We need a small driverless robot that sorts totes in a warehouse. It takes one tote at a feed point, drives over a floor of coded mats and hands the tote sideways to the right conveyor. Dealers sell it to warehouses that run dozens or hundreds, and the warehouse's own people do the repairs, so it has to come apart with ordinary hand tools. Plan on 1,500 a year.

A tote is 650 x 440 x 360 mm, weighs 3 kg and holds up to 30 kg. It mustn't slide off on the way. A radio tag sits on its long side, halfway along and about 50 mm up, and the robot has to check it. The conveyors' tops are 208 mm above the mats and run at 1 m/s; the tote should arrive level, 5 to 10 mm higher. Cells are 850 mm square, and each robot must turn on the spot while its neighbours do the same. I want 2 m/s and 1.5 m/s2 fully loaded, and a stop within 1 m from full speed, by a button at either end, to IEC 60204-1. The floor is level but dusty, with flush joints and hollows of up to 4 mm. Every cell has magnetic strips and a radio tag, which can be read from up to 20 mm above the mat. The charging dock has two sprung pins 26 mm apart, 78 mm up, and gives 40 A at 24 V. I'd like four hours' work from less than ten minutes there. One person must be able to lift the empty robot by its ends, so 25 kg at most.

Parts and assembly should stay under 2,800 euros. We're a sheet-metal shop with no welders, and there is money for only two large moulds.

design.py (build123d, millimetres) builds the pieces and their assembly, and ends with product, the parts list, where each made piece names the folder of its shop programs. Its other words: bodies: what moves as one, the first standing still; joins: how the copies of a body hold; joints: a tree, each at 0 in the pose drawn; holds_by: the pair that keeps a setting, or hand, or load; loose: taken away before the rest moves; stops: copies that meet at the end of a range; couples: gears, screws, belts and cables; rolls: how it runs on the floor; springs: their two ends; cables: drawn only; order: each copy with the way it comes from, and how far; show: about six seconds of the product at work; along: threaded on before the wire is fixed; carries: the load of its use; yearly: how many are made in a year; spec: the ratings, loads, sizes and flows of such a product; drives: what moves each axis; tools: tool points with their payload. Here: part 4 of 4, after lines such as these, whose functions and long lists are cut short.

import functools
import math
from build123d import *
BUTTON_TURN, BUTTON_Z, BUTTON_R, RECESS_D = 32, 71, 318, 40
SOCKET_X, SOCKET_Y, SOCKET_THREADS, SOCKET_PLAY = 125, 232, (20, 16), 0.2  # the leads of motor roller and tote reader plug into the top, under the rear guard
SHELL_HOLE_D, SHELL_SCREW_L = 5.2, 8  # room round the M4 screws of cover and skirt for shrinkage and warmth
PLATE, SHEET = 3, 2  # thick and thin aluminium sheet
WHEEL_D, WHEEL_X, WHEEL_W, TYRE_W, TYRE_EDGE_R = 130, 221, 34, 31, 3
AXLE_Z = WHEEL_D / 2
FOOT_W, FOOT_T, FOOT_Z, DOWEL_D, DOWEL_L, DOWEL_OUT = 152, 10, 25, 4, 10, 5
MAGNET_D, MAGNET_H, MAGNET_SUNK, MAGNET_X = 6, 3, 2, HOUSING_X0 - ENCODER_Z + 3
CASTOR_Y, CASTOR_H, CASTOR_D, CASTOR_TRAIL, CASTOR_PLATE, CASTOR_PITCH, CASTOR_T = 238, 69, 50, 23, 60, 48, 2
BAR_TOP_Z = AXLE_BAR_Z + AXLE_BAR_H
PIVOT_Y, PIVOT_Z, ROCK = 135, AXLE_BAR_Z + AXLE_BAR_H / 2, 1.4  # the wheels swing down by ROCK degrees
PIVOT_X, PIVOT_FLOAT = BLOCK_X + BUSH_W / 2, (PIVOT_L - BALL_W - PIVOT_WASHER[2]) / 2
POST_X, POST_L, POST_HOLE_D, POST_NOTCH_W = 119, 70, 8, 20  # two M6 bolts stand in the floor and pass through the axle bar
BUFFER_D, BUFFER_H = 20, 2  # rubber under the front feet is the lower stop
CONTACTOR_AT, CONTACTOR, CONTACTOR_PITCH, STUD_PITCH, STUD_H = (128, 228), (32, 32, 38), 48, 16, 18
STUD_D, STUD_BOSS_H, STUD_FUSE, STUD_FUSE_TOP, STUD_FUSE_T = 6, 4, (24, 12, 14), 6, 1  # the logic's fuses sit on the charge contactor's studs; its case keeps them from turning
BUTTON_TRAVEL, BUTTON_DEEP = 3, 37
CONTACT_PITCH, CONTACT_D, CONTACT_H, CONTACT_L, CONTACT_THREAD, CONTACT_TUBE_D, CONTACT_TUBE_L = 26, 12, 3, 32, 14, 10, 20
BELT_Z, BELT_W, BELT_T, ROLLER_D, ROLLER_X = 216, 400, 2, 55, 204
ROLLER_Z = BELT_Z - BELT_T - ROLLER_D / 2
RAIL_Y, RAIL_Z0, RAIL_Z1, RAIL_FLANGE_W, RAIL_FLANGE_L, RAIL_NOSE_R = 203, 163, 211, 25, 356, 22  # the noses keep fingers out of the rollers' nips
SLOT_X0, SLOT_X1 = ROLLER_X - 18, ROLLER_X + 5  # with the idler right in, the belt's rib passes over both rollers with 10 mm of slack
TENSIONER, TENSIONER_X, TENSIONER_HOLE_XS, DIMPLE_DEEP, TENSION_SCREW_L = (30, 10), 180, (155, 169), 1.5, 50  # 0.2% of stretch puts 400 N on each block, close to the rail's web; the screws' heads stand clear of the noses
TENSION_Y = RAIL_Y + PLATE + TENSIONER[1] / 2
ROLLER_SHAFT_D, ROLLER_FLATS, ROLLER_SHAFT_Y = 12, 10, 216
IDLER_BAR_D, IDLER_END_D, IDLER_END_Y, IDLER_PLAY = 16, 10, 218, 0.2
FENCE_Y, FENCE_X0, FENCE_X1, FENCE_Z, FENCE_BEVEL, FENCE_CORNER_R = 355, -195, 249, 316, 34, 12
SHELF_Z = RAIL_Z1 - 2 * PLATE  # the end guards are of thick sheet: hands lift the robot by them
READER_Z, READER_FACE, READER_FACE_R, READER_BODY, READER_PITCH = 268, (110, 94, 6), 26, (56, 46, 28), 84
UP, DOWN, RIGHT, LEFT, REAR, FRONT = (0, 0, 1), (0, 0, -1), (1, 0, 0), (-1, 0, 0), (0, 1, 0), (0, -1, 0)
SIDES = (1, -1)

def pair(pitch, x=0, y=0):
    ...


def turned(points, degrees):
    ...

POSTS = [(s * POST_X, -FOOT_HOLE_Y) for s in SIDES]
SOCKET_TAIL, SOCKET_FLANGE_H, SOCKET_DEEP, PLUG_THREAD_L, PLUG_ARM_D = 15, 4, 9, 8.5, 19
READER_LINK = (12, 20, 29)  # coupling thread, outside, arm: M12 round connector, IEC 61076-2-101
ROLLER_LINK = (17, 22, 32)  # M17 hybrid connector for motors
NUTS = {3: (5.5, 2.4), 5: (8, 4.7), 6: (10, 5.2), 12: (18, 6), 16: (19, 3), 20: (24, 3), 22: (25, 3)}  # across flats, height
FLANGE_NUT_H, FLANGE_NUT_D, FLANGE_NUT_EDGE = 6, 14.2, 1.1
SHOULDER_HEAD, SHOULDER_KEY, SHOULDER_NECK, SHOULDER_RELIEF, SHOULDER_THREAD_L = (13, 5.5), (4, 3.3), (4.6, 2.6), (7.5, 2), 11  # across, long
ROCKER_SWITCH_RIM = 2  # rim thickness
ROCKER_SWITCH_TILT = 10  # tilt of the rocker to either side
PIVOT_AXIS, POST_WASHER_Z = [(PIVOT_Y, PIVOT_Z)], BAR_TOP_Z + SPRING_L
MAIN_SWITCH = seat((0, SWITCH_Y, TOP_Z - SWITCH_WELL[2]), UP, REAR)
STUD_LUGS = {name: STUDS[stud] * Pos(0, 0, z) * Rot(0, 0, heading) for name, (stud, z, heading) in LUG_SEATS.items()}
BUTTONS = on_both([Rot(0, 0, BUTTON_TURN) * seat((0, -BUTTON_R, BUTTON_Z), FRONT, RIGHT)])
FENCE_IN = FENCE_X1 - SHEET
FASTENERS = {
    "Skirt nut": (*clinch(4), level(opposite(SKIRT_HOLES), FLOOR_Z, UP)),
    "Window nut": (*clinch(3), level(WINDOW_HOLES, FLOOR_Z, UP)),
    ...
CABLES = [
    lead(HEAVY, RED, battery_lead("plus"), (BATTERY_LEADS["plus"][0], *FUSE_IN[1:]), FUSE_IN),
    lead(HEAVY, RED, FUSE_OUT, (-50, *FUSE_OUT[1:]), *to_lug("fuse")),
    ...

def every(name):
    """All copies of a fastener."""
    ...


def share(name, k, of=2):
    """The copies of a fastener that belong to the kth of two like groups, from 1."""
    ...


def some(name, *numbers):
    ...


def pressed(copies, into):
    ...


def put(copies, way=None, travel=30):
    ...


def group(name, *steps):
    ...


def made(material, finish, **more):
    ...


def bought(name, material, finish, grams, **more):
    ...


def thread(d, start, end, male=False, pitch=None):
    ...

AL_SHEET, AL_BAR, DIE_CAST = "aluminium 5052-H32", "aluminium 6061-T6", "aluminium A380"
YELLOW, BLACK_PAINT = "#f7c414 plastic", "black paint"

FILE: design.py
MADE = {
    "Cover": made("ABS", YELLOW),
    "Skirt": made("ABS", "#1c1c1e plastic"),
    "Lamp lens": made("PC", "#5c4a14 plastic"),
    "Chassis": made(AL_SHEET, BLACK_PAINT),
    "Deck support": made(AL_SHEET, "aluminium"),
    "Axle bar": made(AL_BAR, "aluminium"),
    "Pivot bar": made(AL_BAR, "aluminium"),
    "Pivot block": made(AL_BAR, "aluminium"),
    "Rocker arm": made(AL_BAR, "aluminium"),
    "Rocker spring": made("stainless steel 304", "stainless steel"),
    "Motor housing": made("aluminium 6063-T6", "aluminium"),
    "Outer shield": made(DIE_CAST, "aluminium"),
    "Inner shield": made(DIE_CAST, "aluminium"),
    "Rotor hub": made(AL_BAR, "aluminium"),
    "Axle": made("steel C45", "steel"),
    "Magnet holder": made(AL_BAR, "aluminium"),
    "Encoder cap": made("ABS", "black plastic"),
    "Wheel": made(DIE_CAST, "polished aluminium"),
    "Tyre": made("TPU", "black rubber"),
    "Castor bracket": made(AL_SHEET, BLACK_PAINT),
    "Castor carrier": made(AL_BAR, "aluminium"),
    "Castor cup": made(AL_SHEET, "aluminium"),
    "Sensor window": made("PC", "clear"),
    "Flux plate": made("electrical steel M400-50A", "steel"),
    "Battery tray": made(AL_SHEET, "aluminium"),
    "Battery strap": made(AL_SHEET, "aluminium"),
    "Battery pad": made("foam", "black foam"),
    "Button bracket": made(AL_SHEET, "yellow paint"),  # the ground behind an emergency stop
    "Charge block": made("PC-ABS V0", "black plastic"),
    "Charge contact": made("brass C360", "nickel", threads=[thread(5, (0, 0, -CONTACT_L), (0, 0, CONTACT_THREAD - CONTACT_L), True)]),
    "Deck base": made(AL_SHEET, "aluminium"),
    "Rear rail": made(AL_SHEET, "aluminium"),
    "Front rail": made(AL_SHEET, "aluminium"),
    "Tension block": made("mild steel S235", "zinc steel"),
    "Cross bar": made(AL_BAR, "aluminium"),
    "Slider bed": made(AL_SHEET, "aluminium"),
    "Idler shaft": made("free-cutting steel 11SMnPb30", "zinc steel", threads=[thread(5, (-IDLER_END_D / 2, 0, s * TENSION_Y), (IDLER_END_D / 2, 0, s * TENSION_Y)) for s in SIDES]),
    "Idler tube": made(AL_BAR, "aluminium"),
    "Idler hub": made(AL_BAR, "aluminium"),
    "Rear guard": made(AL_SHEET, BLACK_PAINT),
    "Front guard": made(AL_SHEET, BLACK_PAINT),
    "Side guard": made(AL_SHEET, BLACK_PAINT),
    "Reader hood": made(AL_SHEET, BLACK_PAINT),
    **{name: made("FR4", "green plastic") for name in ("Servo board", "Main board", "Power board", "Hall bar", "Encoder board", "Lamp board")},
}
MOTOR = "frameless torque motor 85 x 23, bore 51, 2.4 N m, wound for 24 V 5.3 A 400 rpm"
MOTOR_ROLLER = "brushless motor roller 50 x 400 with planetary gear, lagging 55 x 385, 24 V 100 W, 340 rpm, 2.8 N m, Hall sensors for 3.3 V"
CASTOR = "swivel castor for driverless vehicles, top plate 60 x 60, 69 high, double ball race, 50 x 20 polyurethane on two sealed ball bearings, 80 kg at 8 km/h"
SWITCH = "rectangular rocker switch 21 x 24, cut-out 19.2 x 22, 2-pole, 6 A"
PIVOT_BEARING = "spherical plain bearing GE 8 C, 8 x 16 x 8, steel on PTFE, maintenance-free"
STOP_BUTTON = "emergency stop button 22 mm, IEC 60947-5-5, red mushroom head 30 mm, 18 mm high, latching, turn to release, direct-opening break contact, 5 A"
ROLLER_CODING, READER_CODING = "M17 hybrid, 9 pins, 4 x 14 A and 5 x 3.6 A", "M12 A, 5 pins, 4 A"
ROLLER_SOCKET_THREADS, READER_SOCKET_THREADS = ([thread(d, (0, 0, -SOCKET_TAIL), (0, 0, 0), True, 1.5)] for d in SOCKET_THREADS)
ROLLER_SOCKET_THREADS.append(thread(ROLLER_LINK[0], (0, 0, SOCKET_FLANGE_H), (0, 0, SOCKET_FLANGE_H + PLUG_THREAD_L), True, 1))
READER_SOCKET_THREADS.append(thread(READER_LINK[0], (0, 0, SOCKET_FLANGE_H - SOCKET_DEEP), (0, 0, SOCKET_FLANGE_H), False, 1))
panel_nut = lambda d, grams: bought(f"panel nut M{d} x 1.5, {NUTS[d][0]} x {NUTS[d][1]}", "nickel brass", "nickel", grams, threads=[thread(d, (0, 0, 0), (0, 0, NUTS[d][1]), False, 1.5)])
LUG_M5, LUG_M6 = (f"crimp ring terminal M{d}, yellow, 4-6 mm2" for d in (5, STUD_D))
BOUGHT = {
    "Stator stack": bought(MOTOR, "laminated silicon steel", "steel", 291),
    "Stator windings": bought(MOTOR, "copper, potted", "copper", 172),
    "Rotor": bought(MOTOR, "steel ring with neodymium magnets", "nickel", 191),
    "Wheel bearing inner": {"bought": "BEARING 6002"},  # all bearings are sealed, 2RS
    "Wheel bearing outer": {"bought": "BEARING 6002"},
    "Idler bearing inner": {"bought": "BEARING 6001"},
    "Idler bearing outer": {"bought": "BEARING 6001"},
    "Lip seal": bought("rotary shaft seal 15 x 26 x 7, type A, nbr", "rubber", "black rubber", 5.5),
    "Encoder magnet": {"bought": f"MAGNET {MAGNET_D}x{MAGNET_H}"},  # magnetised across
    "Dowel": {"bought": f"ISO2338 {DOWEL_D}x{DOWEL_L}"},
    "Pivot pin": bought("shoulder screw 8 x 10, M6, ISO 7379, 12.9", "alloy steel 12.9", "blackened steel", 11.1, threads=[thread(6, (0, 0, -SHOULDER_NECK[1]), (0, 0, -SHOULDER_THREAD_L), True)]),
    "Stop sleeve": bought("polyurethane tube spring 12 x 6.5 x 25, 90 Shore A", "TPU", "#c0281e plastic", 2.4),
    "Rocker buffer": {"bought": f"FOOT {BUFFER_D}x{BUFFER_H}"},
    "Support washer": bought("support washer DIN988 S 12 x 18 x 1.2, hardened", "spring steel", "bright steel", 1.3),
    "Wheel key": bought("parallel key DIN6885 A 4 x 4 x 16, steel C45", "steel C45", "bright steel", 1.9),
    "Wheel washer": bought("thick washer DIN7349 M5, 15 x 2, zinc steel", "mild steel", "zinc steel", 2.4),
    "Wave washer": bought("wave spring washer for bearing 6201, 31.6 x 26.4 x 0.4, 50 N", "spring steel", "bright steel", 0.74, flexible=True),
    "Bearing shim": bought("shim ring DIN988 22 x 32 x 0.5", "spring steel", "bright steel", 1.6),
    "Main switch housing": bought(SWITCH, "pa66", "black plastic", 4.9),
    "Main switch rocker": bought(SWITCH, "pa66", "black plastic", 1.6),
    "Roller socket": bought(f"circular connector {ROLLER_CODING}, panel, front mount", "nickel brass", "nickel", 36, threads=ROLLER_SOCKET_THREADS),
    "Reader socket": bought(f"circular connector {READER_CODING}, panel, front mount", "nickel brass", "nickel", 21, threads=READER_SOCKET_THREADS),
    "Roller socket nut": panel_nut(SOCKET_THREADS[0], 4.7),
    "Socket nut": panel_nut(SOCKET_THREADS[1], 2.8),
    "Roller plug": bought(f"circular cable plug {ROLLER_CODING}, angled", "zinc", "black plastic", 55, threads=[thread(ROLLER_LINK[0], (0, 0, 0), (0, 0, SOCKET_DEEP), False, 1)]),
    "Reader plug": bought(f"circular cable plug {READER_CODING}, angled, for two leads", "PA6", "black plastic", 23, threads=[thread(READER_LINK[0], (0, 0, -PLUG_THREAD_L), (0, 0, 0), True, 1)]),
    "Cable clip": bought("self-adhesive cable clip for 4 to 6 mm, nylon", "PA6", "black plastic", 0.4),
    "Grommet": bought("rubber grommet for a 12 mm hole, 12 x 8, 2 mm panel", "rubber", "black rubber", 0.95, flexible=True),
    "Castor plate": bought(CASTOR, "zinc steel", "zinc steel", 86),
    "Castor fork": bought(CASTOR, "zinc steel", "zinc steel", 93),
    "Castor wheel": bought(CASTOR, "polyurethane on aluminium", "grey", 68),
    "Pivot bush": bought(PIVOT_BEARING, "steel, lined with PTFE", "bright steel", 2.9),
    "Pivot ball": bought(PIVOT_BEARING, "bearing steel 100Cr6, hardened", "bright steel", 4.1),
    "Flux spacer": bought("round spacer M3 x 3, bore 3.2, outside 6, nylon", "pa6", "white plastic", 0.07),
    "Tag reader": bought("RFID reader module 13.56 MHz, potted, 5 V 0.1 A", "ABS", "blue plastic", 45),
    "Tote reader": bought("RFID read head for tote tags, 5 V 0.2 A", "ABS", YELLOW, 160, threads=[thread(4, (x, y, 0), (x, y, 1 - READER_FACE[2])) for x, y in pair(READER_PITCH)]),
    "Tote sensor": bought("optical distance sensor, 20 to 300 mm, output 0 to 3 V, 5 V 30 mA", "ABS", "black plastic", 12),
    "Aerial": bought("self-adhesive film aerial 60 x 14 with U.FL lead", "PET", "black plastic", 2),
    "Battery": bought("lithium titanate battery pack 10S 24 V 5 Ah, with protection board, thermistor, output switched from a remote contact, and screw terminals", "PVC", "#2456a8 plastic", 2400),
    "Fuse holder": bought("MIDI fuse holder with fuse 60 A 32 V", "PA6-GF30", "black plastic", 45),
    "Stud fuse": bought("mini blade fuse holder for an M6 stud, with fuse 3 A 32 V", "PA6-GF30", "black plastic", 8),
    "Brake resistor": bought("aluminium-housed braking resistor 3.3 ohm 50 W, with two-core lead", "aluminium", "aluminium", 35),
    "Contactor": bought("DC contactor 80 A, coil 24 V 2 W, studs M6 x 14", "PA6-GF30", "dark grey plastic", 85,
                        threads=[thread(STUD_D, (x, y, CONTACTOR[2] + STUD_BOSS_H), (x, y, CONTACTOR[2] + STUD_H), True) for x, y in pair(STUD_PITCH)]),
    "Stop button body": bought(STOP_BUTTON, "stainless steel 304", "stainless steel", 29, threads=[thread(22, (0, 0, 0), (0, 0, -16), True, 1)]),
    "Stop button cap": bought(STOP_BUTTON, "PC", "#d0281e plastic", 8),
    "Stop button nut": bought(STOP_BUTTON, "nickel brass", "nickel", 5, threads=[thread(22, (0, 0, 0), (0, 0, NUTS[22][1]), False, 1)]),
    "Ring lug": bought(LUG_M5, "copper, tinned", "tin", 1.41),
    "Lug sleeve": bought(LUG_M5, "pvc", "yellow plastic", 0.19),
    "Stud lug": bought(LUG_M6, "copper, tinned", "tin", 1.87),
    "Stud lug sleeve": bought(LUG_M6, "pvc", "yellow plastic", 0.19),
    "Roller motor": bought(MOTOR_ROLLER, "steel", "steel", 1000, threads=[thread(12, (0, 0, s * RAIL_Y), (0, 0, s * ROLLER_SHAFT_Y), True, 1.75) for s in SIDES]),
    "Drive roller": bought(MOTOR_ROLLER, "steel", "dark grey paint", 900),
    "Belt": bought("endless conveyor belt 400 x 995 x 2, PVC on polyester, with two K6 guide ribs", "rubber", "#2f6355 rubber", 925, flexible=True),
    "Tote": bought("folding tote 650 x 440 x 360", "PP", "#1580e8 plastic", 3000, prop=True),
}
PIECES = {name: {"folder": name.lower().replace(" ", "_"), **entry} for name, entry in MADE.items()} | BOUGHT | {name: {"bought": entry[0]} for name, entry in FASTENERS.items()}
for name in ("Lap screw", "Hood screw", "Lap nut", "Hood nut", "Tote sensor nut", "Tote sensor screw"):
    PIECES[name]["finish"] = "blackened steel"
for name in ("Hall screw", "Tag reader screw", "Sensor nut", "Encoder screw"):  # not magnetic, beside the sensors
    PIECES[name] |= {"material": "stainless steel 316", "finish": "stainless steel"}
for name in ("Cover screw", "Skirt screw"):
    PIECES[name] = bought(FASTENERS[name][0], "steel", "blackened steel", 1.4, threads=[thread(4, (0, 0, 0), (0, 0, -SHELL_SCREW_L), True)])
PIECES["Deck standoff"] |= {"material": "aluminium", "finish": "aluminium", "grams": 0.76}
PIECES["Stud spring washer"] |= {"material": "zinc steel", "finish": "zinc steel", "grams": 0.86}
PIECES["Spring seat"] |= {"material": "mild steel", "finish": "zinc steel", "grams": 2.79}
PIECES["Post nut"] |= {"material": "steel, class 8", "finish": "zinc steel", "grams": 3.8, "threads": [thread(6, (0, 0, 0), (0, 0, FLANGE_NUT_H))]}


def wheel_body(k):
    return some("Wheel bearing inner", 2 + k, k) + [f"{name}-{k}" for name in ("Axle", "Rotor hub", "Rotor", "Magnet holder", "Encoder magnet", "Support washer", "Wheel key", "Wheel", "Tyre", "Wheel washer", "Wheel screw")]


def motor_body(k):
    return (some("Wheel bearing outer", k, 2 + k) + some("Dowel", 2 * k - 1, 2 * k) + [copy for name in ("Outer shield screw", "Inner shield screw", "Encoder screw", "Motor screw") for copy in share(name, k)]
            + [f"{name}-{k}" for name in ("Motor housing", "Outer shield", "Inner shield", "Stator stack", "Stator windings", "Lip seal", "Bearing shim", "Wave washer", "Grommet", "Encoder board", "Encoder cap")])


ROCKER = ["Pivot bar-1", "Axle bar-1", "Rocker arm-1", "Castor carrier-1", "Castor cup-2", "Castor plate-2", *some("Pivot pin", 1, 2), *some("Pivot ball", 1, 2), *some("Cable clip", 7, 8),
          *every("Pivot washer"), *every("Arm screw"), *every("Carrier screw"), *share("Castor screw", 2), *motor_body(1), *motor_body(2)]


def drive_joins(k):
    axle, housing = f"Axle-{k}", f"Motor housing-{k}"
    return [[f"Stator stack-{k}", housing, "glue"], [f"Rotor-{k}", f"Rotor hub-{k}", "glue"], [f"Magnet holder-{k}", axle, "glue"], [f"Encoder magnet-{k}", f"Magnet holder-{k}", "glue"],
            [f"Tyre-{k}", f"Wheel-{k}", "overmould"],
            [f"Wheel screw-{k}", axle, "glue"],  # the key carries the torque; the screw has medium thread locker, and comes out with a hexagon key
            *pressed([f"Rotor hub-{k}", f"Wheel key-{k}", *some("Wheel bearing inner", k, 2 + k)], axle), *pressed(some("Dowel", 2 * k - 1, 2 * k), housing),
            [f"Lip seal-{k}", f"Outer shield-{k}", "press"], [f"Grommet-{k}", f"Inner shield-{k}", "snap"]]


def drive_steps(k):
    out, inward = (RIGHT, LEFT) if k == 1 else (LEFT, RIGHT)
    bearing = lambda n: [f"Wheel bearing inner-{n}", f"Wheel bearing outer-{n}"]
    return [
        group(f"rotor {k}", put(f"Rotor hub-{k}"), put(f"Rotor-{k}", inward, 35), put(f"Axle-{k}", inward, 80), put(bearing(k), out, 50), put(bearing(2 + k), inward, 20),
              put(f"Magnet holder-{k}", inward, 10), put(f"Encoder magnet-{k}", inward, 10)),
        group(f"outer shield {k}", put(f"Outer shield-{k}"), put(f"Lip seal-{k}", out, 15)),
        group(f"inner shield {k}", put(f"Inner shield-{k}"), put(f"Grommet-{k}", inward, 15), put(f"Bearing shim-{k}", out, 15), put(f"Wave washer-{k}", out, 15)),
        group(f"drive {k}", put(f"Motor housing-{k}"), put(some("Dowel", 2 * k - 1, 2 * k), UP, 15), put([f"Stator stack-{k}", f"Stator windings-{k}"], inward, 65),
              put(f"@inner shield {k}", inward, 25), put(share("Inner shield screw", k), inward, 20),  # the leads go through its grommet
              put(f"@rotor {k}", out, 110), put(f"@outer shield {k}", out, 45), put(share("Outer shield screw", k), out, 20),  # from the wheel's end, away from the leads' splice
              put(f"Encoder board-{k}", inward, 15), put(f"Encoder cap-{k}", inward, 20), put(share("Encoder screw", k), inward, 20),
              put(f"Support washer-{k}", out, 25), put(f"Wheel key-{k}", REAR if k == 1 else FRONT, 15))]


def button_steps(k):
    out = tuple((BUTTONS[k - 1] * Pos(0, 0, 1)).position - BUTTONS[k - 1].position)
    return [group(f"button {k}", put(f"Button bracket-{k}"), put([f"Stop button body-{k}", f"Stop button cap-{k}"], out, 45), put(f"Stop button nut-{k}", [-v for v in out], 45)),
            put(f"@button {k}", UP, 100), put(share("Button bracket screw", k), UP, 20)]


def support_group(k):
    inward, standoffs = (LEFT, every("Servo standoff")[:8]) if k == 1 else (RIGHT, every("Servo standoff")[8:])
    clips = [put(some("Cable clip", 3, 4, 5, 6), DOWN, 10)] if k == 2 else []
    return group(f"support {k}", put(f"Deck support-{k}"), put(share("Support nut", k), UP, 10), put(share("Cover nut", k) + share("Deck nut", k), DOWN, 15), put(standoffs, inward, 15), *clips)


def pivot_group(k):
    return group(f"pivot {k}", put(f"Pivot block-{k}"), put([f"Pivot bush-{k}", f"Pivot ball-{k}"], LEFT if k == 1 else RIGHT, 15))


def pivot_steps(k):
    out = RIGHT if k == 1 else LEFT
    return [put(f"Pivot washer-{k}", out, 15), put(f"@pivot {k}", out, 20), put(f"Pivot pin-{k}", out, 30)]


def support_steps(k):
    out, boards, screws = (RIGHT, some("Servo board", 1, 3), every("Servo screw")[:8]) if k == 1 else (LEFT, "Servo board-2", every("Servo screw")[8:])
    return [put(f"@support {k}", out, 130), put(share("Pivot block screw", k), out, 15), put(boards, out, 30), put(screws, out, 15)]


def wheel_steps(k):
    out = RIGHT if k == 1 else LEFT
    tyre = {"put": [f"Tyre-{k}"], "in_place": "poured"}  # it is injection moulded round the wheel
    return [group(f"wheel {k}", put(f"Wheel-{k}"), tyre), put(f"@wheel {k}", out, 50), put(f"Wheel washer-{k}", out, 20), put(f"Wheel screw-{k}", out, 25)]


def rail_steps(k):
    out, inward, rail = (REAR, FRONT, "Rear rail-1") if k == 1 else (FRONT, REAR, "Front rail-1")
    return [group(f"rail {k}", put(rail), put(share("Rail nut", k) + share("Tension block nut", k), inward, 10), put(f"Tension block-{k}", out, 15), put(share("Tension block screw", k), out, 20))]


def idler_end(k):
    return group(f"idler end {k}", put(f"Idler hub-{k}"), put([f"Idler bearing inner-{k}", f"Idler bearing outer-{k}"], FRONT if k == 1 else REAR, 15))


SUPPORT_PINS = some("Dowel", 5, 6, 7, 8)
IDLER_COPIES = ["Idler tube-1", "Idler shaft-1", *[copy for name in ("Idler hub", "Idler bearing inner", "Idler bearing outer") for copy in some(name, 1, 2)]]
castor = lambda k: [f"Castor plate-{k}", f"Castor fork-{k}", f"Castor wheel-{k}"]
ORDER = [
    put("Chassis-1"),
    put(every("Skirt nut") + every("Window nut") + SUPPORT_PINS + some("Rocker buffer", 1, 2), UP, 15), put(every("Floor nut") + every("Bracket nut") + every("Board standoff"), DOWN, 15),
    put(every("Spring post"), DOWN, POST_L + 5), put(every("Post nut"), UP, POST_L),
    group("floor sensors", put("Sensor window-1"), put(some("Hall bar", 1, 2, 3, 4) + ["Tag reader-1"], UP), put(every("Hall screw") + every("Tag reader screw"), DOWN, 20),
          put(some("Flux spacer", *range(1, 9)), UP, 15), put(some("Flux plate", 1, 2, 3, 4), UP, 15), put(every("Sensor nut"), UP, 15)),
    put("@floor sensors", DOWN, 30), put(every("Window screw"), DOWN, 15),
    put("Charge block-1", REAR), put(every("Charge block screw"), FRONT, 20), put(some("Charge contact", 1, 2), REAR, 40), put(share("Contact nut", 1), FRONT, 15),
    *[put([f"Ring lug-{k}", f"Lug sleeve-{k}"], FRONT, 15) for k in (1, 2)], put(share("Contact nut", 2), FRONT, 15),
    group("front castor", put("Castor bracket-1"), put(every("Castor nut"), UP, 10), put(every("Fuse standoff"), DOWN, 10), put("Castor cup-1", DOWN, 60), put(castor(1), DOWN, 60), put(share("Castor screw", 1), DOWN, 70)),
    put("@front castor", UP, 60), put(every("Bracket screw"), UP, 20), put("Fuse holder-1", UP), put(every("Fuse screw"), UP),
    *button_steps(1), *button_steps(2),
    put(["Power board-1", "Main board-1", "Brake resistor-1"] + some("Contactor", 1, 2), UP, 100), put(every("Board screw") + every("Contactor screw") + every("Resistor screw"), UP, 50),
    put("Battery tray-1", UP, 100), put("Battery-1", UP, 110),
    group("strap", put("Battery strap-1"), put("Battery pad-1", DOWN, 110)), put("@strap", UP, 110), put(every("Strap screw"), UP, 110),
    *drive_steps(1), *drive_steps(2), support_group(1), support_group(2), pivot_group(1), pivot_group(2),
    group("pivot bar", put("Pivot bar-1"), *pivot_steps(1), *pivot_steps(2), put(some("Cable clip", 7, 8), UP)),
    group("rear castor", put("Castor carrier-1"), put("Castor cup-2", DOWN), put(castor(2), DOWN, 60), put(share("Castor screw", 2), DOWN, 70)),
    group("running gear", put("@drive 1"), put("@drive 2", LEFT), put("@pivot bar", UP, 90), put("Axle bar-1", UP, 90), put(every("Motor screw"), UP, 30),
          put("Rocker arm-1", UP), put(every("Arm screw"), UP, 40), put("@rear castor", UP, 70), put(every("Carrier screw"), UP, 25), *support_steps(1), *support_steps(2)),
    put("@running gear", UP, 130), put(every("Support screw"), DOWN, 15),
    put(some("Stop sleeve", 1, 2), UP, 90), put(some("Rocker spring", 1, 2), UP, 90), put(every("Spring seat"), UP, 70), put(every("Spring nut"), UP, 70),
    put(some("Stud fuse", 1, 2), UP, 25), *[put([f"Stud lug-{k + 1}", f"Stud lug sleeve-{k + 1}"], UP, 20) for k in range(len(STUD_LUGS))],
    put(every("Stud washer"), UP, 20), put(every("Stud spring washer"), UP, 20), put(every("Stud nut"), UP, 20),
    put(some("Skirt", 1, 2), DOWN, 70), put(every("Skirt screw"), DOWN, 15),
    group("cover", put("Cover-1"), put(["Lamp lens-1", "Aerial-1"], DOWN, 70), put("Lamp board-1", DOWN, 70), put(every("Lamp screw"), DOWN, 70),
          put(["Roller socket-1", "Reader socket-1"], UP), put(["Roller socket nut-1", "Socket nut-1"], DOWN, 70), put(["Main switch housing-1", "Main switch rocker-1"], UP)),
    put("@cover", UP, 90), put(every("Cover screw"), UP, 15), *wheel_steps(1), *wheel_steps(2),
    put(every("Deck standoff"), UP, 15), put("Deck base-1", UP), put(every("Deck screw"), UP, 45),
    idler_end(1), idler_end(2),
    group("idler", put("Idler tube-1"), put("@idler end 1", REAR, 20), put("Idler shaft-1", FRONT, 440), put("@idler end 2", FRONT, 45)),
    group("bed", put("Slider bed-1"), put(share("Bed standoff", 1), FRONT, 15), put(share("Bed standoff", 2), REAR, 15)),
    *rail_steps(1), *rail_steps(2),
    group("roller", put(["Roller motor-1", "Drive roller-1"]), put("Roller nut-1", REAR)),  # it comes with this nut on its lead; the nut is drawn tight in the slot

    group("deck", put("@rail 1"), put(some("Cross bar", 1, 2), FRONT), put(share("Bar screw", 1), REAR), put("@bed", UP, 40), put(share("Bed screw", 1), REAR),
          put("@roller", LEFT, 60), put("@idler", FRONT), put("Belt-1", FRONT, 440) | {"aside": {copy: [SLOT_X0 - ROLLER_X, 0, 0] for copy in IDLER_COPIES}}, put("@rail 2", FRONT),
          put(share("Bar screw", 2) + share("Bed screw", 2) + ["Roller nut-2"], FRONT), put(every("Tension screw"), RIGHT, TENSION_SCREW_L + 5)),
    put("@deck", UP, 40), put(share("Rail screw", 1), REAR), put(share("Rail screw", 2), FRONT),
    group("rear guard", put("Rear guard-1"), put(share("Shelf nut", 1), DOWN, 10)), group("front guard", put("Front guard-1"), put(share("Shelf nut", 2), DOWN, 10)),
    group("side guard", put("Side guard-1"), put(share("Lap nut", 1), FRONT, 10), put(share("Lap nut", 2), REAR, 10), put(every("Hood nut") + every("Tote sensor nut") + ["Tote reader-1"], LEFT, 35),
          put("Tote sensor-1", RIGHT, 15), put(every("Tote reader screw") + every("Tote sensor screw"), RIGHT, 20), put("Reader hood-1", RIGHT, 35), put(every("Hood screw"), RIGHT, 45),
          put(["Grommet-3"] + some("Cable clip", 1, 2), DOWN, 15)),
    group("fence", put("@side guard"), put("@rear guard", REAR), put(share("Lap screw", 1), REAR, 15), put("@front guard", FRONT), put(share("Lap screw", 2), FRONT, 15)),
    put("@fence", RIGHT, 440), put(every("Shelf screw"), UP, 20),
    put(["Roller plug-1", "Reader plug-1"], UP, 12), put("Tote-1", UP, 110),
]
WHEEL_TRAVEL, HANDOVER = 850, 230  # one floor cell; the belt carries the tote until the station's conveyor has it
ROLLER_TURN = math.degrees(HANDOVER / ((ROLLER_D + BELT_T) / 2))

product = {
    "name": "Tote sorting robot with a cross belt, 30 kg",
    "yearly": 1500,
    "pieces": PIECES,
    "bodies": {
        "body": ["Chassis-1"],
        "rocker": ROCKER,
        "right wheel": wheel_body(1),
        "left wheel": wheel_body(2),
        "front fork": ["Castor fork-1"],
        "front castor wheel": ["Castor wheel-1"],
        "rear fork": ["Castor fork-2"],
        "rear castor wheel": ["Castor wheel-2"],
        "drive roller": ["Drive roller-1"],
        "idler": ["Idler tube-1", *some("Idler hub", 1, 2), *some("Idler bearing outer", 1, 2)],
        "front button": ["Stop button cap-1"],
        "rear button": ["Stop button cap-2"],
        "main switch": ["Main switch rocker-1"],
        "tote": ["Tote-1"],
    },
    "joins": [
        *pressed(every("Skirt nut") + every("Window nut") + every("Floor nut") + every("Bracket nut") + every("Board standoff") + SUPPORT_PINS, "Chassis-1"),
        *pressed(every("Castor nut") + every("Fuse standoff"), "Castor bracket-1"), *[[f"Pivot bush-{k}", f"Pivot block-{k}", "press"] for k in (1, 2)],
        *[[f"Pivot pin-{k}", "Pivot bar-1", "glue"] for k in (1, 2)],  # medium thread locker
        *[join for k in (1, 2) for join in drive_joins(k) + pressed(share("Support nut", k) + share("Cover nut", k) + share("Deck nut", k), f"Deck support-{k}")],
        *pressed(every("Servo standoff")[:8], "Deck support-1"), *pressed(every("Servo standoff")[8:], "Deck support-2"),
        *pressed(share("Rail nut", 1) + share("Tension block nut", 1), "Rear rail-1"), *pressed(share("Rail nut", 2) + share("Tension block nut", 2), "Front rail-1"), *pressed(every("Bed standoff"), "Slider bed-1"),
        *pressed(share("Shelf nut", 1), "Rear guard-1"), *pressed(share("Shelf nut", 2), "Front guard-1"), *pressed(every("Lap nut") + every("Hood nut") + every("Tote sensor nut"), "Side guard-1"),
        *pressed(some("Idler hub", 1, 2), "Idler tube-1"), *[[f"Idler bearing outer-{k}", f"Idler hub-{k}", "press"] for k in (1, 2)],
        *pressed(some("Charge contact", 1, 2), "Charge block-1"), ["Main switch housing-1", "Cover-1", "snap"], *[[f"Rocker buffer-{k}", "Chassis-1", "glue"] for k in (1, 2)],
        ["Lamp lens-1", "Cover-1", "glue"], ["Aerial-1", "Cover-1", "glue"], ["Battery pad-1", "Battery strap-1", "glue"], ["Grommet-3", "Reader hood-1", "snap"],  # a grommet is squeezed into its hole
        *[[f"Cable clip-{k + 1}", piece, "glue"] for k, piece in enumerate(["Side guard-1"] * 2 + ["Deck support-2"] * 4 + ["Pivot bar-1"] * 2)],
    ],
    "joints": [
        {"name": "rocker", "type": "hinge", "on": "body", "moves": "rocker", "at": [PIVOT_X, PIVOT_Y, PIVOT_Z], "axis": RIGHT, "range": [0, ROCK], "holds_by": "load"},  # the floor sets it
        {"name": "right wheel", "type": "hinge", "on": "rocker", "moves": "right wheel", "at": [WHEEL_X, 0, AXLE_Z], "axis": RIGHT},
        {"name": "left wheel", "type": "hinge", "on": "rocker", "moves": "left wheel", "at": [-WHEEL_X, 0, AXLE_Z], "axis": RIGHT},
        {"name": "belt", "type": "hinge", "on": "body", "moves": "drive roller", "at": [-ROLLER_X, 0, ROLLER_Z], "axis": FRONT},
        {"name": "idler", "type": "hinge", "on": "body", "moves": "idler", "at": [ROLLER_X, 0, ROLLER_Z], "axis": FRONT},
        {"name": "front swivel", "type": "hinge", "on": "body", "moves": "front fork", "at": [0, -CASTOR_Y, CASTOR_H], "axis": UP},
        {"name": "front castor", "type": "hinge", "on": "front fork", "moves": "front castor wheel", "at": [0, CASTOR_TRAIL - CASTOR_Y, CASTOR_D / 2], "axis": RIGHT},
        {"name": "rear swivel", "type": "hinge", "on": "rocker", "moves": "rear fork", "at": [0, CASTOR_Y, CASTOR_H], "axis": UP},
        {"name": "rear castor", "type": "hinge", "on": "rear fork", "moves": "rear castor wheel", "at": [0, CASTOR_TRAIL + CASTOR_Y, CASTOR_D / 2], "axis": RIGHT},
        *[{"name": f"{end} button", "type": "slide", "on": "body", "moves": f"{end} button", "at": list(place.position), "axis": list((place * Pos(0, 0, -1)).position - place.position), "range": [0, BUTTON_TRAVEL],
           "holds_by": [f"Stop button body-{k + 1}", f"Stop button cap-{k + 1}"]} for k, (end, place) in enumerate(zip(("front", "rear"), BUTTONS))],
        {"name": "main switch", "type": "hinge", "on": "body", "moves": "main switch", "at": list((MAIN_SWITCH * Pos(0, 0, ROCKER_SWITCH_RIM / 2)).position), "axis": RIGHT, "range": [0, 2 * ROCKER_SWITCH_TILT],
         "holds_by": ["Main switch housing-1", "Main switch rocker-1"]},
        {"name": "tote", "type": "slide", "on": "body", "moves": "tote", "at": [0, 0, BELT_Z], "axis": LEFT, "range": [0, HANDOVER], "loose": True},  # it only rides on the belt, by friction, and goes right off
    ],
    "stops": [{"joint": "rocker", "at": 0, "between": ["Axle bar-1", "Stop sleeve-1"]}, {"joint": "rocker", "at": ROCK, "between": ["Motor housing-1", "Rocker buffer-1"]}],
    "springs": [{"copy": f"Rocker spring-{k + 1}", "from": ["rocker", [x, y, BAR_TOP_Z]], "to": ["body", [x, y, POST_WASHER_Z]]} for k, (x, y) in enumerate(POSTS)],
    "couples": [{"follows": "idler", "drive": "belt", "between": ["Idler tube-1", "Drive roller-1"], "belt": "Belt-1"}],
    "rolls": {"along": FRONT, "wheels": [["right wheel", "Tyre-1"], ["left wheel", "Tyre-2"], ["front castor", "Castor wheel-1"], ["rear castor", "Castor wheel-2"]]},
    "drives": [
        {"joint": "right wheel", "by": ["Stator stack-1", "Rotor-1"], "rated": 2.4, "peak": 6, "speed": 1765, "brake": False},
        {"joint": "left wheel", "by": ["Stator stack-2", "Rotor-2"], "rated": 2.4, "peak": 6, "speed": 1765, "brake": False},
        {"joint": "belt", "by": ["Roller motor-1", "Drive roller-1"], "rated": 2.8, "peak": 5, "speed": 2040, "brake": False},
    ],
    "tools": [{"on": "Slider bed-1", "at": [0, 0, BELT_Z], "payload_kg": 30}],
    "carries": [{"on": ["Belt-1"], "newtons": 300}],
    "cables": CABLES,
    "order": ORDER,
    "show": [
        {"move": {"roll": WHEEL_TRAVEL}, "seconds": 1.5},
        {"move": {"belt": ROLLER_TURN, "tote": HANDOVER}, "seconds": 1.5},
        {"move": {"belt": 0, "tote": 0}, "seconds": 1.5},
        {"move": {"roll": 2 * WHEEL_TRAVEL}, "seconds": 1.5},
    ],
    "spec": {
        "grams": 20000,
        "volts": 24,
        "run_hours": 4,
        "loads": [  # a hand on the fence and on a stop button's bracket; half the robot's weight, lifted by an end guard; the belt's pull
            {"on": "Side guard-1", "newtons": 150, "way": RIGHT, "at": [FENCE_IN, 100, READER_Z]},
            {"on": "Front guard-1", "newtons": 150, "way": FRONT, "at": [0, PLATE - FENCE_Y, READER_Z]},
            {"on": "Stop button body-1", "newtons": 150, "way": [*turned([(0, 1)], BUTTON_TURN)[0], 0], "at": list(BUTTONS[0].position)},
            {"on": "Rear guard-1", "newtons": 110, "way": UP, "at": [0, FENCE_Y - 20, SHELF_Z]},
            {"on": "Idler tube-1", "newtons": 800, "way": LEFT, "at": [ROLLER_X + ROLLER_D / 2, 0, ROLLER_Z]},
        ],
    },
}
